**Kick-off: camera and touch measuring machine, 450 class**

Plastic moulding shops check parts by hand gauge and projector, and lose hours doing it. We will offer them a floor-standing coordinate measuring machine with a zoom camera and a touch probe. Volume is 120 a year.

**Targets**
- Measuring volume 450 × 450 × 200 mm, for the camera and for the probe.
- Error in X and Y no more than (5 + L/100) µm, L in mm, in a room at 20 ± 2 °C.
- Parts up to 25 kg, mostly light mouldings lying loose, lit from below or above.
- 200 mm/s in the plane, 100 mm/s in height. The head has 0.5 kg to spare for accessories.
- Setters must be able to inch both horizontal axes by hand.
- Parts lie 0.8 to 1.0 m above the floor. In front of them is a set-up area at least 350 mm deep, with M8 threads and an upright face to square fixtures against.
- No more than 1.2 m wide, 1.7 m deep and 2.1 m high, and no more than 1,000 kg, for customers' goods lifts.
- 220 V, 1,000 W continuous.
- Emergency stop to ISO 13850. Horizontal travels leave fingers 25 mm at their ends (ISO 13854).

**Fits with**
C-mount cameras (1 inch × 32), probes with an M8 body and M2 styli. The customer's computer and desk stand beside the machine and are not our scope.

**Surroundings**
Measuring room next to the moulding hall: fine plastic dust, daily use, one operator.

**Money**
Works cost no more than 14,000 euros, so that it can sell below 30,000.

**Who makes it**
We are a medium-sized machine builder with cutting, machining, fabrication, finishing and electronics assembly. Regular suppliers do mouldings, forgings, castings, extrusions, printed parts, stone, optics and drives.

## Design

**Loose parts must not ride on an axis**

I allow 5 mm between limit switch and end stop. Stopping from 200 mm/s in that length takes v²/2s = 0.2²/0.010 = 4 m/s². A plastic part on glass slips at about 3 m/s². A fixed head over a moving table therefore loses. It would also sweep about 550 + 450 = 1,000 mm, leaving 100 mm a side for columns, drive and covers.

The part stays still and the axes pass over it. An arm held at one side would leave the table open. But the carriage and head weigh about 20 kg, and on a 787 mm span an aluminium beam with I = 17 × 10⁶ mm⁴ sags 196 × 787³/(48 × 69,000 × 17 × 10⁶) = 0.002 mm. As a cantilever it sags sixteen times as much, about 0.03 mm, changing with reach. I choose a moving bridge on two legs.

**A slab sized by apron, stage and legs**

The base is granite, which comes lapped flat and takes the rails directly. From front to back it holds a 405 mm apron, the 820 mm stage and 125 mm behind, 1,350 in all. With the bridge on its rear stop, the right leg is 31 mm from the end plate of its housing; a slab ending 50 mm sooner would put it over the plate.

At 928 × 1,350 × 140 mm the slab weighs 526 kg. At 200 mm thick it would add 225 kg and take the machine from 810 to 1,035 kg, over the limit.

It rests on three jacks, two in front and one at the middle of the rear rail, so an uneven floor tilts it but does not twist it. Two more jacks stand 0.5 mm clear at the rear corners against tipping. The rear jack carries about 4 kN with the bridge back.

**Y: one screw above the left rail**

Air bearings run smoother, but need an air supply and more lapped faces. The cost aim decides for preloaded profile rails, size 20, two blocks a side. It also rules out a second screw, servo and driver on the right.

The moving mass is about 64 kg, so the 4 m/s² stop needs 256 N, and about 180 N more for the turning screw, pulleys and rotor. The 400 W servo gives 2π × 1.27 × 0.85/0.010 = 680 N. With the carriage fully right, the moving mass is centred about 0.47 m from the screw, giving 120 N m of yaw, or 740 N on each of two blocks 162 mm apart. That is a small part of their rating.

With a 10 mm lead the 16 mm screw turns at 1,200 rpm. With the bridge back, 0.99 m of it runs free between front bearing and nut. With a 13.5 mm root, that length whirls at about 15.4/0.99² × 0.0135/4 × 5,100 = 270 rad/s, or 2,580 rpm. A 5 mm lead would need 2,400 rpm, too close to it.

The servo lies beside the slab and drives 1:1 by toothed belt. This leaves the screw's front end free for a hand knob on a sprung clutch, which stands still under power and drives when pulled out 3 mm.

**Legs and beam that live with warmth**

Aluminium grows 23 µm per metre and degree, so 450 mm of beam grows 10 µm for one degree. That is more than the whole 9.5 µm allowed at full length. A thermometer on the beam lets the controller correct for it. The steel X rails on the front would bow the beam as it warms, so a 3 × 120 mm steel strip on the back balances them.

The right leg is 42 mm wide against 60 on the left, so it gives first when the span grows. The beam's holes over it are slots, and the span follows the rails at assembly.

The legs are hollow A356 sand castings with 8 mm walls. At 120 of each a year a pressure die would not pay, and milling one from solid starts from about 19 kg. The left leg carries the cables.

**X and Z**

X has two size 15 rails with the screw between them. Its 200 W servo gives 350 N; 20 kg at 4 m/s² needs 80 N, and the turning screw, coupling and rotor about 100 N more. A mitre gearbox at the right end brings out the second hand knob.

Z lifts about 6 kg plus the spare 0.5 kg, 64 N, against 350 N from a 100 W servo on a 5 mm lead. That weight can turn a free screw, so the motor has a power-off brake.

Each axis is read by its own 0.5 µm scale.

**Two sensors on one slide**

The lens hangs in two split clamps and focuses 90 mm below its nose. The probe sits 60 mm behind it. Focus runs from 9 mm below the glass to 200 mm above; the stylus runs from the glass to 209 mm.

**Glass, light and stage**

The glass is 12 mm float on a 508 × 668 mm opening. Under 25 kg spread evenly it sags 0.07 × q × b⁴/(E × t³) = 0.03 mm. At 8 mm it would sag 3.4 times as much. It lies in a milled rebate, pushed to two sides by four eccentric cams. The frame stands on twelve hollow levelling screws over steel pillars, so clamping does not crush the aluminium box walls.

A light travelling with the lens would need another carriage under the glass. A fixed panel, lit only in the zones under the lens, needs none.

**Processes for 120 machines**

- Stand: sawn steel tube, welded and powder coated.
- Covers: 1.5 mm sheet, laser-cut and bent, with brushed edges.
- Beam, guide walls and Z strip: aluminium extrusions cut to length. The walls alone use about 470 m a year, which carries a die. The beam's rail seats and shoulder are milled in one set-up.
- Saddles, Z base, slide and brackets: milled 6061.
- Knobs, jacks and ring light body: turned.
- Cable comb and duct: sintered nylon, since their shapes would need moulds.
- Rails, screws, bearings, servos, scales, optics, chains and bellows: bought.

**Cables and stopping**

Three chains in series feed bridge, carriage and head. The thickest cable in them is 6.5 mm and needs 7.5 × 6.5 = 49 mm of bend radius; the chains have 50 and 55. Stop buttons on the left cover and the jog box act through a two-channel safety relay, which opens two contactors, removes torque and closes the Z brake.

**Assembly and service**

The stand, electrics and slab come first, then the Y rails, saddles and screw, the housings and the stage. Legs, beam, X, Z and head follow, with covers and knobs last. Shims ground to the measured gap line up the X and Z nuts. The Y blocks and nut are driven to three plugged ports for greasing. Fabric strips, felts and bellows keep dust off the Y and X guides. The Z covers still have two open slots 10 mm wide, and the stand's vents and fan no filters: brush strips and filter mats must be added before release.

**Check against the brief**

- Volume: met for each sensor. Because of the 60 mm offset, both reach only 390 mm of the same Y range.
- Accuracy: to be tested after error mapping. An error budget must come first: for 2 °C the granite under the Y scale grows about 0.45 × 7 × 2 = 6 of the 9.5 µm, so the slab may need a thermometer too.
- Load: 25 kg is carried: on a 50 mm wide patch in the middle it stresses the glass to about 3 MPa, against some 8 that float glass bears lastingly. But heights shift as the glass sags: 0.03 mm with the load spread, and 0.16 × 245 × 508²/(70,000 × 12³) = 0.08 mm with all of it in the middle.
- Light: met, by the panel below and a ring light round the lens.
- Speeds and 0.5 kg spare: met by calculation.
- Hand inching: met by two knobs.
- Part height: met, 896 mm.
- Set-up area: met, 405 mm deep, with four M8 inserts and a reference block, whose face has 202 mm of that depth in front of it. The M6 screws beside the block's face are sunk 2 mm into their gibs, so that their heads lie 2 mm behind it. Unsunk, the 6 mm heads would lie level with the face, and fixtures wider than 78 mm might touch them.
- Size: met, 1,027 mm wide over the stop button, 1,462 deep with the knob pulled, 1,907 high.
- Mass: met, about 810 kg by estimate.
- Power: met. All motors at rated torque and full speed give 280 W, and the low-voltage supply 111 W, before losses. Short acceleration peaks can pass 1,000 W.
- Finger gaps: met, 43 mm between Z housing and X knob, and 31 mm behind the right leg at the stop. The leg's flange is cut back 4 mm at the rear for this. Uncut, it would leave 27 mm, and only 27 − 6 = 21 mm with the 6 mm rubber pad crushed flat; cut, it leaves 31 − 6 = 25 mm even then.
- Emergency stop: two buttons fitted; the circuit is to be tested to ISO 13850. The one on the left cover still needs a yellow plate behind it.
- Fits: met, C-mount, M8 and M2.
- Cost: not costed; parts and hours have to be added up against the 14,000 euros before release. Profile rails, one Y drive and cast legs serve it.

Weak spots I accept:
- The stylus hangs 9 mm above the focus plane and the probe's body 36 mm, so both come off for camera work among tall features. The ring light, 68 mm above it, then sets the limit.
- Lens and probe each cover 450 mm of the 690 mm glass, and neither reaches its rear 154 mm.
- The Y rails have no dowels and are set by straightedge and indicator.
- The right leg trails the drive slightly while moving.

design.py (build123d, millimetres) builds the pieces and their assembly, and ends with product, the parts list, where each made piece names the folder of its shop programs. Its other words: bodies: what moves as one, the first standing still; joins: how the copies of a body hold; joints: a tree, each at 0 in the pose drawn; stops: copies that meet at the end of a range; couples: gears, screws, belts and cables; cables: drawn only; order: each copy with the way it comes from, and how far; show: about six seconds of the product at work; slings: cloth or cord fast to two bodies; carries: the load of its use; yearly: how many are made in a year; spec: the ratings, loads, sizes and flows of such a product; drives: what moves each axis; tools: tool points with their payload; unit: two parts of one bought reducer or screw. Part 1 of 5:

FILE: design.py
"""Moving-bridge vision measuring machine, 450 x 450 x 200 mm, with zoom camera and touch probe."""

import functools
import math
from collections import namedtuple

from build123d import *


UP, DOWN, LEFT, RIGHT, FRONT, BACK = (0, 0, 1), (0, 0, -1), (-1, 0, 0), (1, 0, 0), (0, -1, 0), (0, 1, 0)
BOTH = (-1, 1)
CUT = Mode.SUBTRACT

# ---------------------------------------------------------------- Standards
PITCH = {2: 0.4, 2.5: 0.45, 3: 0.5, 4: 0.7, 5: 0.8, 6: 1, 8: 1.25, 12: 1, 20: 2.5}  # ISO 261; M12 is the fine one
TAP_DRILL = {2.5: 2.05, 3: 2.5, 4: 3.3, 5: 4.2, 6: 5, 8: 6.8, 12: 11, 20: 17.5}
CLEARANCE = {2.5: 2.9, 3: 3.4, 4: 4.5, 5: 5.5, 6: 6.6, 8: 9}  # ISO 273, medium
COUNTERBORE = {3: 6.5, 4: 8, 5: 9.5, 6: 11, 8: 15}
CAP_HEAD = {2.5: (4.5, 2), 3: (5.5, 2.5), 4: (7, 3), 5: (8.5, 4), 6: (10, 5), 8: (13, 6)}  # ISO 4762: head, key
BUTTON_HEAD = {3: (5.7, 2), 4: (7.6, 2.5), 5: (9.5, 3)}  # ISO 7380: head, key
SHEET, BEND_R = 1.5, 1.5
EDGE_BREAK, FILLED_HOLE = 0.3, 25  # the covers' cut edges, but for the holes up to this size, which screws and sockets fill
PLAY = 0.03  # a side, inside bought units
LEAD_IN = 0.5
PRESS, SLIP = -0.01, 0.02  # reamed holes for m6 dowels
MILL_R = 5.5  # inside corners, for a 10 mm cutter
DATUM, SHIM_T = 3, 2  # shoulders that rails and blocks are laid against, and the plates that are ground to line up the ball nuts
KEYS, KEY_LONG = {10: (3, 1.8), 14: (5, 3)}, 20  # DIN 6885 A, by shaft: side, depth in the shaft

# Catalogue sizes of the guides, ball screws, motors and chains
Guide = namedtuple("Guide", "rail rail_high rail_screw rail_grip wide high long across along screw")
HG20 = Guide(20, 17.5, 5, 9, 44, 30, 78, 32, 36, 5)
HG15 = Guide(15, 15, 4, 9.5, 34, 28, 61, 26, 26, 4)
RAIL_PITCH, RAIL_END = 60, 20
Spindle = namedtuple("Spindle", "d lead nut nut_long flange flats circle screw journal end tail centre high")
BS16 = Spindle(16, 10, 28, 47, 48, 40, 38, 5, 12, 10, 10, 25, 43)
BS12 = Spindle(12, 5, 24, 30, 40, 30, 32, 4, 10, 8, 8, 22, 39)
NUT_FLANGE, SLEEVE, LOCKNUT, JOURNAL = 10, 30, 8, 39
Motor = namedtuple("Motor", "flange spigot circle screw shaft shaft_long long")
M400 = Motor(60, 50, 70, 4, 14, 30, 100)
M200 = Motor(60, 50, 70, 4, 14, 30, 80)
M100 = Motor(40, 30, 46, 3, 8, 25, 125)
MOTOR_FLANGE, MOTOR_PLUGS, MOTOR_PLUG = 6, (28, 9), 12
Chain = namedtuple("Chain", "wide high radius fixed moving")
Y_CHAIN = Chain(58, 20, 55, 250, 155)
X_CHAIN = Chain(56, 20, 50, 110, 189)
Z_CHAIN = Chain(30, 14, 50, 313, 107)
CHAIN_FOOT, CHAIN_TAB, CHAIN_PITCH = 7, 20, 20
MOTOR_CABLE, HEAD_CABLE, DATA_CABLE, SENSOR_CABLE, SCALE_CABLE, EARTH_WIRE, LEAD = 6.5, 6.5, 6, 5, 4.5, 3, 2.5  # chain cables bend to 7.5 diameters
# Side by side in the left leg, from the rear: Z scale, camera, head, X scale, sensors, Z encoder, Z motor, X motor, X encoder
LANES, LANE_PITCH = (SCALE_CABLE, DATA_CABLE, HEAD_CABLE, SCALE_CABLE, SENSOR_CABLE, DATA_CABLE, MOTOR_CABLE, MOTOR_CABLE, DATA_CABLE), 7.5
READ_HEAD, SCALE, SWITCH, SWITCH_EYE, SWITCH_GAP = (36, 13, 24), (10, 3), (28, 12, 7), 8, 2
Stop = namedtuple("Stop", "wide long high pad_high pad_t")  # sized for the motors' peak thrust
Y_STOP, X_STOP, Z_STOP, X_PAD = Stop(40, 30, 45, 14, 6), Stop(54, 18, 34, 16, 10), Stop(14, 21, 18, 8, 3), (10, 24)

# ---------------------------------------------------------------- Travels, and where the axes stand
X_TRAVEL, Y_TRAVEL, Z_TRAVEL, OVERTRAVEL, Z_OVERTRAVEL = 450, 450, 210, 5, 3  # from switch to switch, and on to each stop
X_MIN, Y_MIN, Z_MIN = -X_TRAVEL / 2 - OVERTRAVEL, 75, 106  # the stylus meets the glass just before the lower Z switch
X_MAX, Y_MAX, Z_MAX = -X_MIN, Y_MIN + Y_TRAVEL + 2 * OVERTRAVEL, Z_MIN + Z_TRAVEL + 2 * Z_OVERTRAVEL
X_NOW, Y_NOW, Z_NOW = -79, 90, 290

# ---------------------------------------------------------------- Stand, from the floor under its middle
STAND_X, POST, POST_WALL, POST_AT, POST_Z = -22, 100, 6, 390, (68, 591)
POST_PLATE = (94, 20)
TUBE_AT, TUBE_WIDE, TUBE_WALL, TUBE_LONG = 395, 60, 5, 2 * POST_AT - POST
SIDE_LONG = 900
STRETCH = (SIDE_LONG - TUBE_LONG) / 2
TOP_TUBE_Z, LOW_TUBE_Z = (451, 591), (70, 170)
PANEL_AT, PANEL_LIP, PANEL_Z = 405, 428, (172, 449)
PANEL_MID = sum(PANEL_Z) / 2
PANEL_GAP, PANEL_STRIP, PANEL_SLOT, STUD_X, STUD = 2, (30, 5, 250), 8, 270, (5, 12)  # the gap and the slots take up the welded frame's tolerance
STAND_LID, LID_SLOT, ENTRY_X, ENTRY_Y = (810, 1030, 2), 24, -350, (30, 178)
SHELF = (804, 880, 5)
SHELF_Z = LOW_TUBE_Z[1] + SHELF[2]
JACK_HEAD, JACK_FLATS, JACK_THREAD, JACK_LONG, JACK_RELIEF = (50, 12), 41, 20, 45, (16, 5)
FAN_X, INLET_X, SOCKET_XS, SOCKET_D, INLET = 210, -200, (-30, 20, 70, 115), 22, (28, 48)
VENT, VENT_PITCH, VENTS = (6, 70), 16, 16
DRIVER, CONTROLLER, SUPPLY, CONTACTOR, TERMINALS = (40, 130, 150), (190, 110, 45), (160, 98, 38), (45, 58, 58), (160, 40, 40)
RELAY, JOG_BOX, JOG_BOX_X, MAGNET = (45, 100, 115), (180, 110, 30), -300, (20, 3)
LIGHT_BOARD, SPACER, PLUG, LUG_T, WASHER_T = (100, 70), 6, 14, 1, 0.6
DRIVER_PLUGS = [(0, y) for y in range(-48, 49, 24)]  # motor, encoder, command, safe torque off and brake, mains
CONTROLLER_PLUGS = [(x, y) for y in (-35, 35) for x in range(-77, 78, 22)]
SUPPLY_PLUGS = [(x, -30) for x in range(-60, 61, 30)]
CONTACTOR_PLUGS = [(x, y) for y in (-18, 18) for x in (-14, 0, 14)]
TERMINAL_PLUGS = [(x, 0) for x in range(-72, 73, 16)]  # seven for earth, three for mains
RELAY_PLUGS = [(x, y) for y in (-30, 0, 30) for x in (-14, 0, 14)]

# ---------------------------------------------------------------- Table, from the granite's top under the stage's centre line
TABLE_Z, GRANITE_X, GRANITE_FRONT, GRANITE_BACK, GRANITE_T = 780, (-486, 442), -650, 700, 140
GRANITE_MID, GRANITE_HALF = (GRANITE_BACK + GRANITE_FRONT) / 2, (GRANITE_BACK - GRANITE_FRONT) / 2  # the legs stop 25 short of all that stands behind them, ISO 13854
INSERT, INSERT_THREAD, INSERTS = (20, 25), 8, [(-304, -620), (-138, -500), (138, -500), (304, -620)]
LIGHT_HOLE = (0, 250)
RATING_PLATE, RATING_AT, STAGE_PLATE, STAGE_PLATE_AT = (100, 62), (-272, -65), (72, 32), (-254, 57)
STAGE_Y, STAGE, STAGE_TUBE, FRAME_T = 165, (640, 820), (50, 100, 4), 15
GLASS, GLASS_LEDGE, GLASS_PLAY, FINGER_NOTCH = (530, 690, 12), 11, 2, (17, 30)
PILLAR, LEVELLER, LEVEL_GAP, STAGE_WASHER, WASHER_SEAT = (16, 4), (12, 6, 8), 0.5, (17, 3), 9  # the frame is levelled on hollow screws
CAM, CAM_THROW, CAM_POCKET = (18, 4), 2, (24, 7)  # eccentrics press the glass to the front and the left of its rebate
FIXTURE_HOLES = [(s * 295, y) for s in BOTH for y in range(-300, 301, 120)]  # M6
BEARER_X, BEARER, BEARER_Z, BACK_LIGHT = 196, (10, 80), 52, (520, 700, 8)
BLOCK_AT, BLOCK_BODY, BLOCK_JAW, JAW_FLANGE, GIB_T, GIB_GRIP = (-63, -432), (112, 44, 122), (60, 16), (70, 5), 10, 8  # outside the head's reach

# Y axis; heights from the granite's top, lengths from the middle of the legs
LEFT_X, RIGHT_X, Y_RAIL_AT, Y_RAIL_LONG = -395, 392, 235, 700
Y_BLOCKS, Y_SCREW_Z, Y_SHOULDER = (-151, 11), 95, GRANITE_FRONT + 27.5
SADDLE_HALF, SADDLE_Y, SADDLE_STEP, SADDLE_Z = 24, (-190, 50), -110, (HG20.high, 45, 107)
Y_BRACKET, ARM_Y, ARM_T = 48, (-190, -160), 6
Y_SCALE_X, Y_SWITCH_X, Y_CHAIN_X = -78, -33, -127  # from the left rail
THRUST_BLOCK, FK_FLANGE, MOTOR_SINK = (60, 80, 117), (17, 27), 7
GUARD_X, GUARD_Y, GUARD_GATE, SKIRT_Z, COMB_X, COMB_T = (-39, -29, -10), (-550, 695), (-160, 640), 56, -46, 10
NIPPLE_Z, NUT_NIPPLE, PORT_D, PORT_Y, PORT_ZS = 23, (-16, 92), 10, 250, (13, 92)  # each nipple is driven up to a port for the grease gun
FOOT_Y, FOOT_TOP, EAR, STRIP_Z, STRIP_T = (-110, 64), 127, 11, 118.5, 1
Leg = namedtuple("Leg", "wide foot")
LEFT_LEG, RIGHT_LEG = Leg(60, 104), Leg(42, 92)
LEG_DEEP, LEG_FOOT, LEG_FLANGE, LEG_COLLAR, LEG_FLARE, LEG_WALL, LEG_ROOF, LEG_TOP, DRAFT = 180, 220, 20, 4, 22, 8, 22, 440, 1
RIGHT_LEG_REAR = LEG_FOOT / 2 - 4  # cut back, to leave a finger 25 even with the stop's pad crushed flat
CORE_VENT_Y, FOOT_DOWEL_Y, TOP_DOWEL_Y, CABLE_WAY_Y, CABLE_GROOVE, CABLE_WINDOW_Z = -42, -72, 15, (-30, 40), 16, (393, 417)
CABLE_MID, CABLE_HALF = sum(CABLE_WAY_Y) / 2, (CABLE_WAY_Y[1] - CABLE_WAY_Y[0]) / 2
LANE_YS = [CABLE_MID + LANE_PITCH * (len(LANES) // 2 - k) for k in range(len(LANES))]
DUCT_OUT, DUCT_Z, HANDLE, HANDLE_R, HANDLE_SEAT, HANDLE_Z = 76, (388, 433), (22, 26, 106), 8, 2, 297
HOUSING_HALF, LEFT_WALL_X, WALL_TOP, WALL_LIP, LIP_Z = 50, -339, 120, 24, 105
WALL_T, WALL_SLOT, WALL_SLOT_Z, WALL_GROOVES = 4, (870, 18, 6), 87, (24, 50)
INSERT_SLOT, LEDGE_HOLE = 8, 11  # slots take up the scatter of the granite's inserts, and each screw goes in through the ledge above
END_T, END_FACE, END_TOP = 28, 10, 125
COVER_X, COVER_TOP, DRIVE_T, REAR_T = (-558, -449), 127.5, 12, 20
NOSE_Y, NOSE_CHIN = GRANITE_FRONT - 55, -93
PULLEY_TEETH, BELT_PITCH, BELT_LONG, PULLEY_D, PULLEY_Y = 24, 5, 475, 37, GRANITE_FRONT - DRIVE_T - 1  # HTD 5M
BELT_CENTRES = (BELT_LONG - PULLEY_TEETH * BELT_PITCH) / 2
Y_MOTOR_X, TAKE_UP, NUT_PLATE_T = -520, 3, 6  # the motor slides up and down to tension the belt
Y_MOTOR_Z = Y_SCREW_Z - math.sqrt(BELT_CENTRES ** 2 - (LEFT_X - Y_MOTOR_X) ** 2)
HANDWHEEL, HANDWHEEL_Y, DISH, KNOB, HUB, HUB_BORE = (88, 32, 3), NOSE_Y - 2, (76, 4), (75, 32, 8), (30, 12), 17
# Both knobs stand still on a dog clutch: pulled out they drive their shaft, and let go they spring back
CLUTCH_D, CLUTCH_COLLAR, CLUTCH_JOURNAL, CLUTCH_Z, CLUTCH_PULL, CLUTCH_LONG = 24, 21, 15, (8, 21), 3, 27
STRIP_CLAMP, LABEL_T, FELT_T, SEAL_T, DISH_CAP_T = (68, 12, 3), 1, 1, 1.5, 3
GROOVE_Z, FK_SPIGOT, TAIL_SEAT = Y_SCREW_Z - 10, 36, 26
STOP_AT, CABLE_NOTCH = (-480, 92), (-550, 30, 170)

# ---------------------------------------------------------------- Beam, from the middle of its lower front edge
BEAM_Y, BEAM_X, BEAM_DEEP, BEAM_HIGH, BEAM_WALL = -60, (-425, 415), 120, 150, 10
X_RAILS, X_RAIL_LONG, X_BLOCKS, X_SCREW_Z, CHANNEL_HALF, X_SCALE_Z = (20, 130), 640, (-44, 44), 65, 31, 104.5
X_SHOULDER, X_MOTOR_AT, X_MOUNT_SINK, X_BRACKET_HALF, GEARBOX_X, GEARBOX_SHAFT = -290, 97, 6, 27, 392, 8
X_MOUNT_SEAT = (BEAM_X[0] - 25, X_SHOULDER - 46)  # it runs out at the beam's end
BELLOWS_Y, BELLOWS_Z, BELLOWS_BEVEL, FOLD, FOLDS, BELLOWS_FRAME = (-38, 145), (6, 193), 35, 15, 20, 4
BULKHEAD_X, BULKHEAD_T = 364, 12
CAP_Y, CAP_Z, CAP_BEVEL, LEFT_CAP_X, RIGHT_CAP_X = (-46, 212.5), (-7, 202), 40, (-482, -352), (363, 436)
TRAY_Y, TRAY_LIPS = (-44, 210), (22, 40)
CARRIAGE_HALF, CARRIAGE_Y, CARRIAGE_TOP, CHEEK_T, CHEEK_BACK, LIP_WAY = 75, (-48, -HG15.high), 195, 10, 146, 7
X_CHAIN_Y, X_CHAIN_END, JUNCTION = 179, -40, (30, 56, 18)
X_HEAD_X, CARRIER_X, CARRIER_Z, CARRIER_T = 56, (34, 70), (78.5, 111), 9.5  # the read head comes out sideways, behind the right bellows
BALANCE = (3, 120)  # steel on the beam's back that matches the rails' moment, so that warmth doesn't bow it
CAP_PLATE, CAP_PLATE_AT = (44, 32), (-421, 106)

# ---------------------------------------------------------------- Z housing, from the middle of its lower rear edge
Z_BOTTOM, Z_HALF, Z_HIGH, Z_LID, Z_FRONT, Z_CORNER = 20, 80, 665, 6, -80, 14
Z_FLOOR, Z_WALL, Z_WALL_X, Z_WALL_TOP = -10, -28, (37, 57), 420
Z_RAIL_X, Z_RAIL_AT, Z_RAIL_LONG, Z_BLOCKS, Z_SCALE_X = 47, 215, 400, (-55, 55), -71.5
Z_SHOULDER, Z_SCREW_LONG, Z_MOTOR_AT, Z_BRACKET_HALF, Z_NOTCH = 360, 295, 83, 34, (184, 214)
Z_STRIP_HALF, Z_STRIP_Y, Z_SLOT = 30, (-87, -79), 40
Z_CHAIN_X, Z_CHAIN_Y, Z_CHAIN_END = -100, 30, 240
TAG, TAG_AT = (13, 52), (-59, 41)
LOCK_AT, LOCK_ANGLE, LOCK_GAP = (50, 149), 30, 0.1

# Head, from the middle of its four blocks
SLIDE_Y, SLIDE_X, SLIDE_HALF, RAM_HALF, RAM_END = (-66, Z_WALL - HG15.high), (-79, 66), 90, 44, -327
SPINE_HALF, SPINE_Y = 28, (-76, SLIDE_Y[1] + DATUM)
MEMBER_X, MEMBER_HALF, PLATE_Y, PLATE_Z = (31, 39), 70, (-98, -90), (-246, 72)
HOOD_FRONT, HOOD_Z, HOOD_BEVEL = -160, (-249, 91), 19
CHAIN_ARM_X, CHAIN_ARM_Z, CHAIN_ARM_T, NECK_X = (Z_CHAIN_X - Z_CHAIN.wide / 2, 22), (108, 137, 157), 5, (-10, 22)
LENS_Y, LENS_D, LENS_Z, CLAMP_ZS, CLAMP = -126, 34, (-373, -30), (-232, -60), (60, 14)
RING_Z, RING, RING_ROOM, RING_HUB, RING_BOARD, RING_LEAD = -394, (88, 25), (82, 16), (46, 12), (80, 38), (-34, 0)
RING_BORE, LEAD_BUSH, RING_SPACER, PROBE_Y, HOLDER = LENS_D + 0.05, 11, (5, 10), -66, (34, 20)
HEAD_BOARD, HEAD_BOARD_Z, BOARD_T, DIFFUSER_T, INSULATOR_T = (56, 44), 44, 1.6, 2, 1


def at(point, up=UP, along=None):
    """A place whose Z points along up, and whose X points along along."""
    return Plane(origin=point, z_dir=up, x_dir=along).location


# ---------------------------------------------------------------- Places
STAND = Pos(STAND_X, 0, 0)
SIDES = [STAND * Rot(0, 0, 90 * k) * Pos(0, 0 if k % 2 else -STRETCH, 0) for k in range(4)]  # front, right, rear, left
POSTS = [side * Pos(POST_AT + STRETCH * (k % 2), -POST_AT, 0) for k, side in enumerate(SIDES)]
JACKS = [POSTS[0], POSTS[3], STAND * Pos(0, POST_AT + STRETCH, 0), POSTS[1], POSTS[2]]  # three carry, two stand clear against tipping
PANEL_HALVES = [TUBE_LONG / 2, SIDE_LONG / 2] * 2
PANEL_STRIPS = [side * Pos(s * (half - PANEL_STRIP[0] / 2), SHEET + PANEL_STRIP[1] / 2 - PANEL_AT, PANEL_MID) for side, half in zip(SIDES, PANEL_HALVES) for s in BOTH]
ON_RAILS = STAND * Pos(0, 0, TOP_TUBE_Z[1])
JOG_BOX_AT = SIDES[1] * at((JOG_BOX_X, -PANEL_AT - MAGNET[1], PANEL_MID), FRONT, RIGHT)  # parked on its magnets; in use it stands on the operator's desk
ON_SHELF = STAND * Pos(0, 0, SHELF_Z)
DRIVERS = [ON_SHELF * Pos(x, -90, 0) for x in (-280, -210, -140)]  # Y, X, Z
CONTROLLER_AT, SUPPLY_AT, LIGHT_BOARD_AT = ON_SHELF * Pos(40, -90, 0), ON_SHELF * Pos(200, 230, 0), ON_SHELF * Pos(240, -90, SPACER)
CONTACTORS, RELAY_AT, TERMINALS_AT = [ON_SHELF * Pos(x, 180, 0) for x in (-210, -130)], ON_SHELF * Pos(-40, 180, 0), ON_SHELF * Pos(-200, 290, 0)
FAN_AT, INLET_AT, *SOCKETS = [STAND * at((x, PANEL_AT + STRETCH, PANEL_MID), BACK, LEFT) for x in (FAN_X, INLET_X, *SOCKET_XS)]

TABLE = Pos(0, 0, TABLE_Z)
ON_STAGE = TABLE * Pos(0, STAGE_Y, 0)
FRAME_Z = STAGE_TUBE[1] + LEVEL_GAP
STAGE_TOP = FRAME_Z + FRAME_T
# A cam's place is its screw, with X toward the glass.
CAMS = [ON_STAGE * at((x, y, STAGE_TOP - CAM_POCKET[1]), UP, way) for s in BOTH
        for x, y, way in ((s * 200, (GLASS[1] + CAM[0]) / 2, FRONT), ((GLASS[0] + CAM[0]) / 2, s * 240, LEFT))]
FIXTURE = TABLE * Pos(*BLOCK_AT, 0)
LEFT_SIDE, RIGHT_SIDE = (TABLE * Pos(x, Y_NOW, 0) for x in (LEFT_X, RIGHT_X))
BEAM = TABLE * Pos(0, Y_NOW + BEAM_Y, LEG_TOP)
CARRIAGE = BEAM * Pos(X_NOW, 0, 0)
COLUMN = CARRIAGE * Pos(0, CARRIAGE_Y[0], Z_BOTTOM)
HEAD = COLUMN * Pos(0, 0, Z_NOW)

Y_RAILS_AT = [TABLE * at((x, Y_RAIL_AT, 0), UP, BACK) for x in (LEFT_X, RIGHT_X)]
X_RAILS_AT = [BEAM * at((0, 0, z), FRONT, RIGHT) for z in X_RAILS]
Z_RAILS_AT = [COLUMN * at((s * Z_RAIL_X, Z_WALL, Z_RAIL_AT), FRONT, UP) for s in BOTH]
Y_BLOCKS_AT = [side * at((0, y, 0), UP, BACK) for side in (LEFT_SIDE, RIGHT_SIDE) for y in Y_BLOCKS]
X_BLOCKS_AT = [CARRIAGE * at((x, 0, z), FRONT, RIGHT) for z in X_RAILS for x in X_BLOCKS]
Z_BLOCKS_AT = [HEAD * at((s * Z_RAIL_X, Z_WALL, z), FRONT, UP) for s in BOTH for z in Z_BLOCKS]

# A ball screw's place is the shoulder at its fixed bearing, with X toward its driven end.
Z_SCREW_Y = Z_FLOOR - BS12.centre
Y_SCREW_LONG, X_SCREW_LONG = GRANITE_BACK - Y_SHOULDER, -2 * X_SHOULDER
Y_SCREW = TABLE * at((LEFT_X, Y_SHOULDER, Y_SCREW_Z), UP, FRONT)
X_SCREW = BEAM * at((X_SHOULDER, 0, X_SCREW_Z), FRONT, LEFT)
Z_SCREW = COLUMN * at((0, Z_SCREW_Y, Z_SHOULDER), FRONT, UP)
X_TAIL, Z_TAIL = X_SCREW * Pos(-X_SCREW_LONG, 0, 0), Z_SCREW * Pos(-Z_SCREW_LONG, 0, 0)
Y_NUT = LEFT_SIDE * at((0, SADDLE_STEP - Y_BRACKET, Y_SCREW_Z), UP, FRONT)
X_NUT = CARRIAGE * at((-Y_BRACKET / 2, 0, X_SCREW_Z), FRONT, LEFT)
Z_NUT = HEAD * at((0, Z_SCREW_Y, BS12.nut_long / 2), FRONT, UP)
Y_MOTOR = TABLE * at((Y_MOTOR_X, GRANITE_FRONT - MOTOR_SINK, Y_MOTOR_Z), RIGHT, BACK)
THRUST_AT = TABLE * Pos(LEFT_X, Y_SHOULDER - FK_FLANGE[0], 0)
X_MOTOR, Z_MOTOR = X_SCREW * Pos(X_MOTOR_AT, 0, 0), Z_SCREW * Pos(Z_MOTOR_AT, 0, 0)
PULLEYS = [TABLE * at((LEFT_X, PULLEY_Y, Y_SCREW_Z), FRONT, UP), TABLE * at((Y_MOTOR_X, PULLEY_Y, Y_MOTOR_Z), FRONT, RIGHT)]
HANDWHEEL_AT = TABLE * at((LEFT_X, HANDWHEEL_Y, Y_SCREW_Z), FRONT, UP)
TAIL_BEARING = TABLE * at((LEFT_X, GRANITE_BACK, Y_SCREW_Z), BACK)
GEARBOX = BEAM * at((GEARBOX_X, 0, X_SCREW_Z), FRONT, LEFT)
KNOB_AT = BEAM * at((GEARBOX_X, CAP_Y[0] - 2, X_SCREW_Z), FRONT, UP)
STOP_BUTTON = TABLE * at((COVER_X[0], *STOP_AT), LEFT, BACK)
NIPPLES = [side * at((0, y - s * HG20.long / 2, NIPPLE_Z), (0, -s, 0), out) for side, out in ((LEFT_SIDE, LEFT), (RIGHT_SIDE, RIGHT)) for s, y in zip(BOTH, Y_BLOCKS)]
NIPPLES += [LEFT_SIDE * at((NUT_NIPPLE[0], SADDLE_STEP - Y_BRACKET - NUT_FLANGE, NUT_NIPPLE[1]), FRONT, LEFT)]
PORTS = [TABLE * at((COVER_X[0], PORT_Y, z), LEFT) for z in PORT_ZS] + [TABLE * at((RIGHT_X + HOUSING_HALF, PORT_Y, PORT_ZS[0]), RIGHT)]

WALLS = [TABLE * Pos(x, GRANITE_MID, 0) * Rot(0, 0, a) for x, a in ((LEFT_WALL_X, 180), (RIGHT_X - HOUSING_HALF, 0), (RIGHT_X + HOUSING_HALF, 180))]
END_PLATES = [TABLE * Pos(RIGHT_X, GRANITE_MID, 0) * Rot(0, 0, a) * Pos(0, -GRANITE_HALF, 0) for a in (0, 180)]
DRIVE_MID, DRAWBAR_Y, END_MID = GRANITE_FRONT - DRIVE_T / 2, GRANITE_BACK - 16, (END_T + END_FACE) / 2
LEFT_CLAMP_YS, RIGHT_CLAMP_YS = (DRIVE_MID, DRAWBAR_Y), (GRANITE_FRONT + END_MID, GRANITE_BACK - END_MID)
DRAWBAR_AT = TABLE * Pos(LEFT_X, DRAWBAR_Y, STRIP_Z - STRIP_CLAMP[1] / 2)
STRIP_CLAMPS = [TABLE * Pos(x, y, STRIP_Z + STRIP_T) for x, ys in ((LEFT_X, LEFT_CLAMP_YS), (RIGHT_X, RIGHT_CLAMP_YS)) for y in ys]
BULKHEADS = [BEAM * Pos(s * (BULKHEAD_X + BULKHEAD_T / 2), 0, 0) for s in BOTH]
CHEEKS = [CARRIAGE * Pos(s * (CARRIAGE_HALF - CHEEK_T / 2), 0, 0) for s in BOTH]
LEFT_BELLOWS, RIGHT_BELLOWS = (BULKHEAD_X - CARRIAGE_HALF + s * X_NOW for s in (1, -1))
JUNCTIONS = [BEAM * Pos(-405, 48, BEAM_HIGH), COLUMN * at((0, Z_FLOOR, 625), FRONT, UP)]
THERMOMETER = BEAM * Pos(0, 48, BEAM_HIGH)
ON_TAG = COLUMN * at((TAG_AT[0], Z_FRONT - SHEET, TAG_AT[1]), FRONT, RIGHT)

ARM_MID = sum(ARM_Y) / 2
SCALES = [TABLE * at((LEFT_X + Y_SCALE_X, (Y_MIN + Y_MAX) / 2 + ARM_MID, 0), UP, BACK), BEAM * at((X_HEAD_X, 0, X_SCALE_Z), FRONT, RIGHT),
          COLUMN * at((Z_SCALE_X, Z_WALL, (Z_MIN + Z_MAX) / 2), FRONT, UP)]
READ_HEADS = [LEFT_SIDE * at((Y_SCALE_X, ARM_MID, HG15.high), UP, BACK), CARRIAGE * at((X_HEAD_X, CARRIAGE_Y[1], X_SCALE_Z), FRONT, RIGHT),
              HEAD * at((Z_SCALE_X, SLIDE_Y[1], 0), FRONT, UP)]
# A slide covers the eye of its switch one overtravel before it meets the stop.
Y_ENDS = [(-1, Y_MIN + SADDLE_Y[0]), (1, Y_MAX + SADDLE_Y[1])]
X_ENDS = [(s, s * (X_MAX + CARRIAGE_HALF)) for s in BOTH]
Z_ENDS = [(-1, Z_MIN - BS12.nut_long / 2), (1, Z_MAX + BS12.nut_long / 2)]
SWITCH_PAST, Z_SWITCH_PAST = SWITCH_EYE - OVERTRAVEL, SWITCH_EYE - Z_OVERTRAVEL
SWITCH_TAIL = SWITCH_PAST + SWITCH[0] / 2
Y_SWITCHES = [TABLE * at((LEFT_X + Y_SWITCH_X, y + s * SWITCH_PAST, 0), UP, (0, s, 0)) for s, y in Y_ENDS]
X_SWITCHES = [BEAM * at((x + s * SWITCH_PAST, 32, BEAM_HIGH), UP, (s, 0, 0)) for s, x in X_ENDS]
Z_SWITCHES = [COLUMN * at((27, Z_FLOOR, z + s * Z_SWITCH_PAST), FRONT, UP) for s, z in Z_ENDS]
# A stop's place lies under the face of its pad, with X away from the slide.
Y_STOPS = [TABLE * at((LEFT_X, y, 0), UP, (0, s, 0)) for s, y in Y_ENDS]
X_STOPS = [BEAM * at((s * (X_MAX + Y_BRACKET / 2 + flange), BS16.centre, X_SCREW_Z), FRONT, (s, 0, 0)) for s, flange in zip(BOTH, (NUT_FLANGE, 0))]  # in line with the screw
Z_STOPS = [COLUMN * at((-28, Z_FLOOR, z), FRONT, (0, 0, s)) for s, z in Z_ENDS]

# A chain's place is the face under its fixed mouth, with X toward its loop.
Y_TRAY_Z = SADDLE_Z[1] - 2 * (Y_CHAIN.radius + CHAIN_FOOT) - Y_CHAIN.high
Y_CHAIN_AT = TABLE * at((LEFT_X + Y_CHAIN_X, 0, Y_TRAY_Z), UP, FRONT)
X_CHAIN_AT = BEAM * Pos(X_CHAIN_END, X_CHAIN_Y, 0)
Z_CHAIN_AT = COLUMN * at((Z_CHAIN_X, Z_CHAIN_Y, Z_CHAIN_END), FRONT, UP)
X_CHAIN_TOP = 2 * (X_CHAIN.radius + CHAIN_FOOT) + X_CHAIN.high
BELLOWS_AT = [BEAM * Pos(-BULKHEAD_X, 0, 0), CARRIAGE * Pos(CARRIAGE_HALF, 0, 0)]

LOCK = COLUMN * at((LOCK_AT[0], SLIDE_Y[0] - LOCK_GAP, LOCK_AT[1]), FRONT, RIGHT) * Rot(0, 0, -LOCK_ANGLE)
OPTICS = HEAD * Pos(0, LENS_Y, 0)
LENS_CLAMPS = [OPTICS * Pos(0, 0, z) for z in CLAMP_ZS]
RING_AT = OPTICS * Pos(0, 0, RING_Z)
RING_BOARD_AT = RING_AT * at((0, 0, RING_ROOM[1] - INSULATOR_T), DOWN, RIGHT)
DIFFUSER_AT = RING_BOARD_AT * Pos(0, 0, BOARD_T + RING_SPACER[1])
PROBE_AT = HEAD * Pos(0, PROBE_Y, RAM_END - HOLDER[1])
HEAD_BOARD_AT = HEAD * at((0, PLATE_Y[0] - SPACER, HEAD_BOARD_Z), FRONT, RIGHT)


# ---------------------------------------------------------------- Screw patterns
class Screws:
    """Equal screws, repeated at each of places: points are where the heads bear, way is where the heads point, grip is what they clamp."""

    by_size = {}

    def __init__(self, head, d, length, grip, way, points, *places):
        self.d, self.length, self.grip = d, length, grip
        self.own = [at(point, way) for point in points]
        self.placed = [place * spot for place in places for spot in self.own]
        earlier = Screws.by_size.setdefault((head, d, length), [])
        self.names = [f"{head} screw M{d}x{length}-{len(earlier) + k + 1}" for k in range(len(self.placed))]
        earlier += self.placed

    def seen_from(self, place):
        return self.own if place is None else [place.inverse() * spot for spot in self.placed]


def grid(xs, ys, zs):
    return [(x, y, z) for x in xs for y in ys for z in zs]


def pair(half, middle=0):
    return (middle - half, middle + half)


def square(x, circle):
    """Four points on a bolt circle about X."""
    return grid([x], pair(circle / math.sqrt(8)), pair(circle / math.sqrt(8)))


def rail_holes(g, length):
    return grid([RAIL_END - length / 2 + RAIL_PITCH * k for k in range(length // RAIL_PITCH + 1)], [0], [g.rail_grip])


def block_holes(g, grip):
    return grid(pair(g.along / 2), pair(g.across / 2), [g.high + grip])


def chain_ends(c, place, fixed, moving):
    """Screws of a chain's fixed and moving end; each of these is (length, grip)."""
    top = 2 * (c.radius + CHAIN_FOOT) + c.high
    return (Screws("Button", 4, *fixed, DOWN, grid([-CHAIN_TAB / 2], pair(c.wide / 4), [-fixed[1]]), place),
            Screws("Button", 4, *moving, UP, grid([c.fixed - c.moving - CHAIN_TAB / 2], pair(c.wide / 4), [top + moving[1]]), place))


def lugs(size, *places):
    """Screws through the two lugs of a bought case."""
    return Screws("Cap", 4, 8, 3, UP, grid([0], pair(size[1] / 2 + 6), [3]), *places)


# Stand
PANEL_SCREWS = Screws("Button", 5, 10, SHEET, FRONT, grid([0], [-SHEET - PANEL_STRIP[1] / 2], pair(100)), *PANEL_STRIPS)
STAND_LID_SCREWS = Screws("Button", 5, 10, STAND_LID[2], UP, grid(pair(TUBE_AT), pair(300), [STAND_LID[2]]), ON_RAILS)
SHELF_SCREWS = Screws("Button", 5, 12, SHELF[2], UP, grid(pair(392), pair(380), [SHELF_Z]), STAND)
CASE_SCREWS = [lugs(DRIVER, *DRIVERS), lugs(CONTROLLER, CONTROLLER_AT), lugs(SUPPLY, SUPPLY_AT), lugs(CONTACTOR, *CONTACTORS), lugs(RELAY, RELAY_AT), lugs(TERMINALS, TERMINALS_AT)]
# An earth point is a spot masked from the coat; the toothed washer lies between it and the lug. Sheets have a clinched stud.
EARTH_SEATS = [ON_SHELF * at((-330, 290, 0), UP, FRONT), TABLE * at((-505, GRANITE_FRONT, 60), BACK, DOWN)]
EARTH_STUDS = [side * at((STUD_X, SHEET - PANEL_AT, PANEL_MID), BACK, UP) for side in SIDES] + [TABLE * at((COVER_X[0] + SHEET, -400, 0), RIGHT, DOWN)]
SHELF_EARTH, DRIVE_EARTH = (Screws("Button", 5, 8, LUG_T + WASHER_T, UP, [(0, 0, LUG_T + WASHER_T)], place) for place in EARTH_SEATS)
LIGHT_BOARD_SCREWS = Screws("Button", 3, 6, BOARD_T, UP, grid(pair(LIGHT_BOARD[0] / 2 - 5), pair(LIGHT_BOARD[1] / 2 - 5), [BOARD_T]), LIGHT_BOARD_AT)
FAN_SCREWS = Screws("Button", 4, 10, SHEET, UP, grid(pair(52.5), pair(52.5), [0]), FAN_AT)  # 120 mm fan
INLET_SCREWS = Screws("Button", 3, 8, 3 + SHEET, UP, grid(pair(20), [0], [3]), INLET_AT)

# Stage and reference block
PILLARS = grid(pair(100), pair((STAGE[1] - STAGE_TUBE[0]) / 2), [0]) + grid(pair((STAGE[0] - STAGE_TUBE[0]) / 2), range(-360, 361, 240), [0])
WASHER_TOP = STAGE_TOP - WASHER_SEAT + STAGE_WASHER[1]
STAGE_SCREWS = Screws("Cap", 6, 120, WASHER_TOP, UP, [(x, y, WASHER_TOP) for x, y, _ in PILLARS], ON_STAGE)
CAM_SCREWS = Screws("Button", 4, 10, CAM[1], UP, [(0, 0, CAM[1])], *CAMS)
BEARER_SCREWS = Screws("Cap", 5, 16, STAGE_TUBE[2], FRONT, grid(pair(BEARER_X), [STAGE_TUBE[0] - STAGE_TUBE[2] - STAGE[1] / 2], pair(30, BEARER_Z)), ON_STAGE, ON_STAGE * Rot(0, 0, 180))
BACK_LIGHT_Z = BEARER_Z + BEARER[1] / 2
BACK_LIGHT_SCREWS = Screws("Cap", 4, 12, 3.5, UP, grid(pair(BEARER_X), pair(BACK_LIGHT[1] / 2 - 8), [BACK_LIGHT_Z + 3.5]), ON_STAGE)
BLOCK_SCREWS = Screws("Cap", 8, 60, 48, UP, grid(pair(19), [BLOCK_BODY[1] / 2], [48]), FIXTURE)
GIB_SCREWS = Screws("Cap", 6, 20, GIB_GRIP, FRONT, grid(pair(44), [-GIB_GRIP], [BLOCK_BODY[2] / 2 + k * 40 for k in (-1, 0, 1)]), FIXTURE)

# Y axis
Y_RAIL_SCREWS = Screws("Cap", 5, 20, HG20.rail_grip, UP, rail_holes(HG20, Y_RAIL_LONG), *Y_RAILS_AT)
Y_BLOCK_SCREWS = Screws("Cap", 5, 12, 6.5, UP, block_holes(HG20, 6.5), *Y_BLOCKS_AT)
Y_NUT_SCREWS = Screws("Cap", 5, 20, NUT_FLANGE, RIGHT, square(NUT_FLANGE, BS16.circle), Y_NUT)
Y_BRACKET_SCREWS = Screws("Cap", 6, 60, Y_BRACKET, FRONT, grid(pair(13), [SADDLE_STEP - Y_BRACKET], [62]), LEFT_SIDE)
Y_BEARING_SCREWS = Screws("Cap", 4, 16, 5.5, RIGHT, square(FK_FLANGE[0] + 5.5, 44), Y_SCREW)  # FK12
THRUST_SCREWS = Screws("Cap", 8, 60, 48, UP, grid(pair(20), (28, 64), [48]), THRUST_AT)
Y_MOTOR_SCREWS = Screws("Cap", 4, 16, MOTOR_FLANGE + DRIVE_T - MOTOR_SINK, RIGHT, square(MOTOR_FLANGE, M400.circle), Y_MOTOR)
DRIVE_PLATE_SCREWS = Screws("Cap", 8, 25, DRIVE_T, FRONT, [(x, GRANITE_FRONT - DRIVE_T, z) for x, z in ((-365, -25), (-365, -110), (-440, -25), (-440, -110))], TABLE)
REAR_PLATE_SCREWS = Screws("Cap", 8, 25, 11, BACK, grid((-455, -370), [GRANITE_BACK + 11], (-110, -30)), TABLE)
ARM_SCREWS = Screws("Cap", 5, 16, ARM_T, UP, grid([0], pair(8, ARM_MID), [SADDLE_Z[1] + ARM_T]), LEFT_SIDE)
FLAG_SCREWS = Screws("Button", 4, 8, SHEET, LEFT, grid([-SADDLE_HALF - SHEET], (-100, -40), [SADDLE_Z[0] + 7]), LEFT_SIDE)
Y_HEAD_SCREWS = Screws("Cap", 3, 25, 19, UP, grid(pair(9), [0], [19]), READ_HEADS[0])
Y_TRAY_SCREWS = Screws("Button", 4, 10, SHEET, LEFT, grid([GRANITE_X[0] - SHEET], (-300, -150, -30), [Y_TRAY_Z - 16]), TABLE)
Y_CHAIN_SCREWS = chain_ends(Y_CHAIN, Y_CHAIN_AT, (8, SHEET), (12, ARM_T))
WALL_SCREWS = Screws("Cap", 4, 12, 4, UP, grid([15], range(-600, 601, 300), [4]), *WALLS)
GUARD_SCREWS = Screws("Button", 4, 10, SHEET, UP, grid([LEFT_X + GUARD_X[2] - 7], (-520, -190, 668), [SHEET]), TABLE)
END_PLATE_SCREWS = Screws("Cap", 6, 60, 48, UP, grid(pair(14), [END_MID], [48]), *END_PLATES)
FOOT_SCREWS = Screws("Cap", 5, 16, 5, UP, grid(pair(17), (-80, -40, Y_BLOCKS[1]), [SADDLE_Z[2] + 5]), LEFT_SIDE, RIGHT_SIDE)
STRIP_SCREWS = Screws("Button", 4, 12, STRIP_CLAMP[2] + STRIP_T, UP, grid(pair(27), [0], [STRIP_CLAMP[2]]), *STRIP_CLAMPS)
DRAW_SCREWS = Screws("Cap", 5, 35, 24, BACK, grid(pair(16), [24 + STRIP_CLAMP[1] / 2], [0]), DRAWBAR_AT)  # they tension the left strip to 100 N
LEG_SCREWS = {leg: Screws("Cap", 5, 35, LEG_FLANGE, UP, grid(pair((leg.foot - EAR) / 2), (-98, -46, 55), [FOOT_TOP + LEG_FLANGE]), side)
              for leg, side in ((LEFT_LEG, LEFT_SIDE), (RIGHT_LEG, RIGHT_SIDE))}
HANDLE_AT = LEFT_SIDE * at((0, HANDLE_SEAT - LEG_DEEP / 2, HANDLE_Z), FRONT, UP)
HANDLE_SCREWS = Screws("Cap", 5, 16, 8, UP, grid(pair(42), [0], [8]), HANDLE_AT)
COMB_SCREWS = Screws("Cap", 3, 10, 4, DOWN, grid([COMB_X], pair(CABLE_HALF + 5.5, CABLE_MID), [SADDLE_Z[2] - 4]), LEFT_SIDE)
DUCT_SCREWS = Screws("Button", 3, 10, 3, LEFT, grid([-LEFT_LEG.wide / 2 - 3], pair(CABLE_HALF + 11, CABLE_MID), [sum(CABLE_WINDOW_Z) / 2]), LEFT_SIDE)
COVER_FLOOR_SCREWS = Screws("Button", 4, 10, SHEET, DOWN, grid([-473], (-430, -60, 430), [-GRANITE_T - SHEET]), TABLE)
COVER_REAR_SCREWS = Screws("Button", 4, 10, SHEET, LEFT, grid([COVER_X[0]], [GRANITE_BACK + REAR_T / 2], (-95, 95)), TABLE)
NOSE_SCREWS = [Screws("Button", 4, 10, 2 * SHEET, LEFT, grid([COVER_X[0] - SHEET], [DRIVE_MID], (-95, 95)), TABLE),
               Screws("Button", 4, 10, SHEET, RIGHT, grid([LEFT_WALL_X], [DRIVE_MID], (25, 95)), TABLE)]

# X axis
BEAM_SCREWS = Screws("Cap", 8, 25, BEAM_WALL, UP, grid(pair(10), pair(23, TOP_DOWEL_Y), [LEG_TOP + BEAM_WALL]), LEFT_SIDE, RIGHT_SIDE)
X_RAIL_SCREWS = Screws("Cap", 4, 20, HG15.rail_grip, UP, rail_holes(HG15, X_RAIL_LONG), *X_RAILS_AT)
X_BLOCK_SCREWS = Screws("Cap", 4, 12, 7.5, UP, block_holes(HG15, 7.5), *X_BLOCKS_AT)
X_NUT_SCREWS = Screws("Cap", 5, 20, NUT_FLANGE, RIGHT, square(NUT_FLANGE, BS16.circle), X_NUT)
X_BRACKET_SCREWS = Screws("Cap", 5, 20, 11, FRONT, grid(pair(8), [CARRIAGE_Y[1] + SHIM_T - 11], pair(21, X_SCREW_Z)), CARRIAGE)
X_BEARING_SCREWS = Screws("Cap", 5, 40, 28, UP, grid(pair(6.5, SLEEVE / 2), pair(23), [28 - BS16.centre]), X_SCREW)  # BK12
X_TAIL_SCREWS = Screws("Cap", 5, 40, 28, UP, grid([-10], pair(23), [28 - BS16.centre]), X_TAIL)  # BF12
X_MOUNT_SCREWS = Screws("Cap", 5, 20, 10, UP, grid((-32, -19), pair(22), [10 - BS16.centre - X_MOUNT_SINK]), X_MOTOR)
X_MOTOR_SCREWS = Screws("Cap", 4, 14, MOTOR_FLANGE, RIGHT, square(MOTOR_FLANGE, M200.circle), X_MOTOR)
GEARBOX_SCREWS = Screws("Cap", 4, 14, 5, UP, grid([0], pair(24), [5 - BS16.centre]), GEARBOX)
X_HEAD_SCREWS = Screws("Cap", 3, 12, 6, UP, grid(pair(9), [0], [6]), READ_HEADS[1])
CARRIER_SCREWS = Screws("Cap", 4, 45, CARRIER_X[1] - CARRIER_X[0], RIGHT, grid([CARRIER_X[1]], [CARRIAGE_Y[1] - 5], (86.5, 96)), CARRIAGE)
BALANCE_SCREWS = Screws("Button", 5, 12, BALANCE[0], BACK, grid(range(-300, 301, 120), [BEAM_DEEP + BALANCE[0]], pair(45, BEAM_HIGH / 2)), BEAM)
TRAY_SCREWS = Screws("Button", 4, 10, SHEET, DOWN, grid((-300, 0, 300), (55, 100), [-SHEET]), BEAM)
BULKHEAD_SCREWS = Screws("Cap", 4, 30, 21, UP, grid([0], (7, 100), [BEAM_HIGH + 21]), *BULKHEADS)
CHEEK_SCREWS = Screws("Cap", 4, 20, 11, FRONT, grid([0], [CARRIAGE_Y[1] - 11], (160, 184)), *CHEEKS)
BELLOWS_HOLES = [(20, 185), (88, 185), (137, 40)]
BELLOWS_END_SCREWS = [Screws("Button", 4, 16, BULKHEAD_T, (s, 0, 0), [(s * BULKHEAD_T / 2, *p) for p in BELLOWS_HOLES], place) for s, place in zip(BOTH, BULKHEADS)]
BELLOWS_CHEEK_SCREWS = [Screws("Button", 4, 14, CHEEK_T, (-s, 0, 0), [(-s * CHEEK_T / 2, *p) for p in BELLOWS_HOLES], place) for s, place in zip(BOTH, CHEEKS)]
HOOD_SCREWS = Screws("Button", 4, 10, SHEET, UP, grid([0], [54], [CARRIAGE_TOP + SHEET]), *CHEEKS)
HANGER_SCREWS = Screws("Button", 4, 10, 2 * SHEET, BACK, grid([0], [CHEEK_BACK + 2 * SHEET], [X_CHAIN_TOP + 14]), *CHEEKS)
X_CHAIN_SCREWS = chain_ends(X_CHAIN, X_CHAIN_AT, (8, SHEET), (8, SHEET))
CAP_SCREWS = [Screws("Button", 4, 10, SHEET, UP, grid([0], (54, 155), [CAP_Z[1]]), *BULKHEADS),
              Screws("Button", 4, 10, SHEET, BACK, grid([0], [CAP_Y[1]], [80]), *BULKHEADS)]
JUNCTION_SCREWS = [lugs(JUNCTION, place) for place in JUNCTIONS]

# Z axis
Z_BASE_ZS = (20, 150)
Z_BASE_SCREWS = Screws("Cap", 6, 20, 3.5, FRONT, grid(pair(22), [-3.5], Z_BASE_ZS), COLUMN)
Z_RAIL_SCREWS = Screws("Cap", 4, 20, HG15.rail_grip, UP, rail_holes(HG15, Z_RAIL_LONG), *Z_RAILS_AT)
Z_BLOCK_SCREWS = Screws("Cap", 4, 10, 5.5, UP, block_holes(HG15, 5.5), *Z_BLOCKS_AT)
Z_NUT_SCREWS = Screws("Cap", 4, 16, NUT_FLANGE, RIGHT, square(NUT_FLANGE, BS12.circle), Z_NUT)
Z_BRACKET_SCREWS = Screws("Cap", 4, 16, 5 + SHIM_T, FRONT, grid(pair(22), [SLIDE_Y[1] - 5], pair(8)), HEAD)
Z_BEARING_SCREWS = Screws("Cap", 5, 35, 26, UP, grid(pair(6.5, SLEEVE / 2), pair(23), [26 - BS12.centre]), Z_SCREW)  # BK10
Z_TAIL_SCREWS = Screws("Cap", 5, 35, 26, UP, grid([-10], pair(23), [26 - BS12.centre]), Z_TAIL)  # BF10
Z_MOUNT_SCREWS = Screws("Cap", 4, 16, 8, UP, grid((-32, -19), pair(18), [8 - BS12.centre]), Z_MOTOR)
Z_MOTOR_SCREWS = Screws("Cap", 3, 12, MOTOR_FLANGE, RIGHT, square(MOTOR_FLANGE, M100.circle), Z_MOTOR)
Z_HEAD_SCREWS = Screws("Cap", 3, 12, 6, UP, grid(pair(9), [0], [6]), READ_HEADS[2])
LOCK_SCREWS = Screws("Cap", 4, 20, 13, RIGHT, grid([Z_WALL_X[1] + 13], [-19], pair(9, LOCK_AT[1])), COLUMN)
LID_HOLES = [(-60, -5), (60, -5), (-18, sum(Z_STRIP_Y) / 2), (18, sum(Z_STRIP_Y) / 2)]
LID_SCREWS = [Screws("Button", 4, 14, Z_LID, way, [(*p, z) for p in LID_HOLES], COLUMN) for way, z in ((DOWN, 0), (UP, Z_HIGH))]
Z_COVERS = [COLUMN * Pos(0, 0, Z_HIGH / 2) * Rot(0, a, 0) for a in (0, 180)]
Z_COVER_SCREWS = Screws("Button", 3, 8, SHEET, RIGHT, grid([Z_HALF + SHEET], [Z_FLOOR / 2], (-270, 0, 270)), *Z_COVERS)
TAG_SCREW = Screws("Button", 3, 6, LABEL_T + SHEET, UP, [(0, (TAG[1] - TAG[0]) / 2, LABEL_T)], ON_TAG)
ANCHOR_SCREWS = Screws("Button", 4, 8, SHEET, BACK, grid((-68, -56), [SHEET], [Z_CHAIN_END - CHAIN_TAB / 2]), COLUMN)
Z_CHAIN_SCREWS = chain_ends(Z_CHAIN, Z_CHAIN_AT, (8, SHEET), (10, CHAIN_ARM_T))
Y_SWITCH_SCREWS, X_SWITCH_SCREWS, Z_SWITCH_SCREWS = (Screws("Cap", 3, 10, 3.5, UP, [(0, 0, 3.5)], *p) for p in (Y_SWITCHES, X_SWITCHES + [THERMOMETER], Z_SWITCHES))
Y_STOP_SCREWS = Screws("Cap", 6, 40, 30, UP, grid([Y_STOP.pad_t + Y_STOP.long / 3], pair(10), [30]), *Y_STOPS)
X_STOP_SCREWS = Screws("Cap", 5, 40, 28, UP, grid([X_STOP.pad_t + X_STOP.long / 2], pair(19), [28]), *X_STOPS)
Z_STOP_SCREWS = Screws("Cap", 4, 20, 13, UP, grid(pair(5, Z_STOP.pad_t + Z_STOP.long / 2), [0], [13]), *Z_STOPS)

# Head
MEMBER_SCREWS = Screws("Cap", 4, 40, SLIDE_Y[0] - PLATE_Y[0], FRONT, grid(pair(sum(MEMBER_X) / 2), [PLATE_Y[0]], (*Z_BLOCKS, 0)), HEAD)
LENS_SCREWS = Screws("Cap", 4, 45, 38, FRONT, grid(pair(24), [-10], [0]), *LENS_CLAMPS)
HOLDER_SCREWS = Screws("Cap", 4, 20, 11, DOWN, grid(pair(20), pair(6.5, sum(SPINE_Y) / 2), [RAM_END - 11]), HEAD)
CHAIN_ARM_SCREWS = Screws("Button", 4, 12, CHAIN_ARM_T, FRONT, grid((-2, 14), [PLATE_Y[0] - CHAIN_ARM_T], [122]), HEAD)
CAMERA_COVER_SCREWS = [Screws("Button", 3, 8, SHEET, (s, 0, 0), grid([s * (MEMBER_X[1] + SHEET)], [sum(PLATE_Y) / 2], (-200, 25)), HEAD) for s in BOTH]
RING_STACK = BOARD_T + RING_SPACER[1] + DIFFUSER_T

RING_SCREWS = Screws("Cap", 2.5, 20, RING_STACK + INSULATOR_T, UP, [(35 * math.cos(math.radians(a)), 35 * math.sin(math.radians(a)), RING_STACK) for a in (0, 135, 225)], RING_BOARD_AT)
HEAD_BOARD_SCREWS = Screws("Button", 3, 6, BOARD_T, UP, grid(pair(HEAD_BOARD[0] / 2 - 4.5), [0], [BOARD_T]), HEAD_BOARD_AT)
# The pulleys' set screws bear on their keys, the clutches' on flats. They, and all screws of the drives and slides, go in with thread-locker.
FLAT, SET_LONG = 0.5, 6
KEY_TOP = {d: d / 2 + side - depth for d, (side, depth) in KEYS.items()}
PULLEY_SETS = [Screws("Set", 4, SET_LONG, 0, RIGHT, [(KEY_TOP[d] + SET_LONG, 0, 3.5)], place) for d, place in zip((BS16.end, M400.shaft), PULLEYS)]
KNOB_SETS = [Screws("Set", 4, SET_LONG, 0, RIGHT, [(d / 2 - FLAT + SET_LONG, 0, CLUTCH_Z[0] / 2)], place) for d, place in ((BS16.end, HANDWHEEL_AT), (GEARBOX_SHAFT, KNOB_AT))]
RING_SET = Screws("Set", 4, SET_LONG, 0, RIGHT, [(LENS_D / 2 + SET_LONG, 0, RING[1] + RING_HUB[1] / 2)], RING_AT)


# ---------------------------------------------------------------- Features, used inside BuildPart
def block(x, y, z, mode=Mode.ADD):
    with Locations((sum(x) / 2, sum(y) / 2, sum(z) / 2)):
        Box(abs(x[1] - x[0]), abs(y[1] - y[0]), abs(z[1] - z[0]), mode=mode)


def boss(points, way, d, length, mode=Mode.ADD):
    """Cylinders that start at the points and run along way."""
    with Locations(*[at(point, way) for point in points]):
        Cylinder(d / 2, length, align=(Align.CENTER, Align.CENTER, Align.MIN), mode=mode)


def bore(point, way, d, length):
    """A seat with a lead-in at its mouth."""
    boss([point], way, d, length, CUT)
    with Locations(at(point, way)):
        Cone(d / 2 + LEAD_IN, d / 2 - LEAD_IN, 2 * LEAD_IN, align=(Align.CENTER, Align.CENTER, Align.MIN), mode=CUT)


def outline(corners):
    """A sketch through corners (u, v), or (u, v, radius) for a rounded one."""
    with BuildSketch() as sketch:
        with BuildLine():
            Polyline(*[c[:2] for c in corners], close=True)
        make_face()
        for r in sorted({c[2] for c in corners if c[2:] and c[2]}):
            fillet([v for v in sketch.vertices() if any(c[2:] == (r,) and math.dist(c[:2], (v.X, v.Y)) < 1e-4 for c in corners)], r)
    return sketch.sketch


def oblong(u, v, r=0):
    return [(u[0], v[0], r), (u[1], v[0], r), (u[1], v[1], r), (u[0], v[1], r)]


def prism(axis, corners, span, mode=Mode.ADD):
    """An outline extruded over span along X (corners are y, z), Y (x, z) or Z (x, y)."""
    plane = {"X": Plane.YZ.offset(min(span)), "Y": Plane.XZ.offset(-max(span)), "Z": Plane.XY.offset(min(span))}[axis]
    extrude(plane * outline(corners), abs(span[1] - span[0]), dir=plane.z_dir, mode=mode)


def turned(corners, axis="Z", mode=Mode.ADD):
    """An outline of (radius, place along the axis) revolved about Z or X."""
    plane = Plane.XZ if axis == "Z" else Plane.ZX
    revolve(plane * outline(corners), getattr(Axis, axis), mode=mode)


def beside(line, by):
    """The line moved to its left."""
    ways = [(Vector(*b) - Vector(*a)).normalized() for a, b in zip(line, line[1:])]
    lefts = [Vector(-w.Y, w.X) for w in (ways[0], *ways, ways[-1])]
    return [tuple(Vector(*p) + (a + b) * (by / (1 + a.dot(b))))[:2] for p, a, b in zip(line, lefts, lefts[1:])]


def folded(axis, line, span, r=BEND_R):
    """Bent sheet, lying to the left of the line."""
    turns = [(b[0] - a[0]) * (c[1] - b[1]) > (b[1] - a[1]) * (c[0] - b[0]) for a, b, c in zip(line, line[1:], line[2:])]
    near = [(*p, q) for p, q in zip(line, (0, *(r + SHEET * left for left in turns), 0))]
    far = [(*p, q) for p, q in zip(beside(line, SHEET), (0, *(r + SHEET * (not left) for left in turns), 0))]
    prism(axis, near + far[::-1], span)


def brushed(cover, edge):
    """A bent cover with its cut edges broken on both sides; with an edge of 0 it is as the brake leaves it."""
    if not edge:
        return cover
    with BuildPart() as piece:
        add(cover)
        skins = [face for face in piece.faces() if not any(math.isclose(e.length, SHEET, abs_tol=1e-4) for e in face.edges())]
        wires = [wire for face in skins for wire in (face.outer_wire(), *(w for w in face.inner_wires() if w.length > math.pi * FILLED_HOLE))]
        rims = [e for wire in wires for e in wire.edges()]
        chamfer([e for e in rims if rims.count(e) == 1], edge)
    return piece.part


def hexagon(flats, span, mode=Mode.ADD):
    r = flats / math.sqrt(3)
    prism("Z", [(r * math.cos(k * math.pi / 3), r * math.sin(k * math.pi / 3)) for k in range(6)], span, mode)


def along_screws(screws, place, d, start, end):
    with Locations(*[spot * Pos(0, 0, -(start + end) / 2) for spot in screws.seen_from(place)]):
        Cylinder(d / 2, end - start, mode=CUT)


def clearance_holes(screws, place=None, sunk=0):
    """Through holes for a pattern, counterbored by sunk; place is where the piece stands, if the pattern is not its own."""
    along_screws(screws, place, CLEARANCE[screws.d], 0, screws.grip)
    if sunk:
        along_screws(screws, place, COUNTERBORE[screws.d], -sunk, 0)


def insert_slots(screws):
    """Slots along Y, for a long row of upright screws that go into the granite."""
    with BuildSketch(*[Plane(spot.position, BACK, spot.z_axis.direction) for spot in screws.own]) as slots:
        SlotOverall(INSERT_SLOT, CLEARANCE[screws.d])
    extrude(slots.sketch, screws.grip, dir=-screws.own[0].z_axis.direction, mode=CUT)


def thread_depth(screws):
    return math.ceil(screws.length - screws.grip + 2 * PITCH[screws.d])


def tapped_holes(screws, place=None, through=0):
    """Tapped holes for a pattern: through a wall of that thickness, or blind."""
    end = screws.grip + (through or thread_depth(screws))
    along_screws(screws, place, screws.d, screws.grip, end)
    if not through:
        along_screws(screws, place, TAP_DRILL[screws.d], end, end + math.ceil(2 * PITCH[screws.d]))


def stud_hole(stud, place):
    """For the clinched earth stud of a sheet that stands at place."""
    with Locations(place.inverse() * stud * Pos(0, 0, -SHEET / 2)):
        Cylinder(STUD[0] / 2, SHEET, mode=CUT)


# ---------------------------------------------------------------- Stand
def tube(axis, u, v, wall, span, r):
    prism(axis, oblong(u, v, r), span)
    prism(axis, oblong((u[0] + wall, u[1] - wall), (v[0] + wall, v[1] - wall), max(r - wall, 0)), span, CUT)


def make_stand_post():
    with BuildPart() as piece:
        tube("Z", pair(POST / 2), pair(POST / 2), POST_WALL, POST_Z, 2 * POST_WALL)
    return piece.part


def make_panel_strip():
    with BuildPart() as piece:
        Box(*PANEL_STRIP)
        tapped_holes(PANEL_SCREWS, through=PANEL_STRIP[1])
    return piece.part


def make_post_plate():
    with BuildPart() as piece:
        with BuildSketch():
            RectangleRounded(POST_PLATE[0], POST_PLATE[0], 9)
            Circle(JACK_THREAD / 2, mode=CUT)
        extrude(amount=POST_PLATE[1])
    return piece.part


def stand_rail(long, z):
    with BuildPart() as piece:
        tube("X", pair(TUBE_WIDE / 2, -TUBE_AT), z, TUBE_WALL, pair(long / 2), 2 * TUBE_WALL)
        boss([(long / 2 - 60, -TUBE_AT, z[0])], UP, CLEARANCE[5], TUBE_WALL, CUT)  # vent for welding
    return piece.part


def make_top_rail():
    return stand_rail(TUBE_LONG, TOP_TUBE_Z)


def make_side_top_rail():
    with BuildPart() as piece:
        add(stand_rail(SIDE_LONG, TOP_TUBE_Z))
        tapped_holes(STAND_LID_SCREWS, SIDES[1], through=TUBE_WALL)
    return piece.part


def make_rear_top_rail():
    with BuildPart() as piece:
        add(make_top_rail())
        boss([(0, -POST_AT, TOP_TUBE_Z[1])], DOWN, 22, 2 * TUBE_WALL, CUT)  # room for the rear jack
    return piece.part


def make_low_rail():
    return stand_rail(TUBE_LONG, LOW_TUBE_Z)
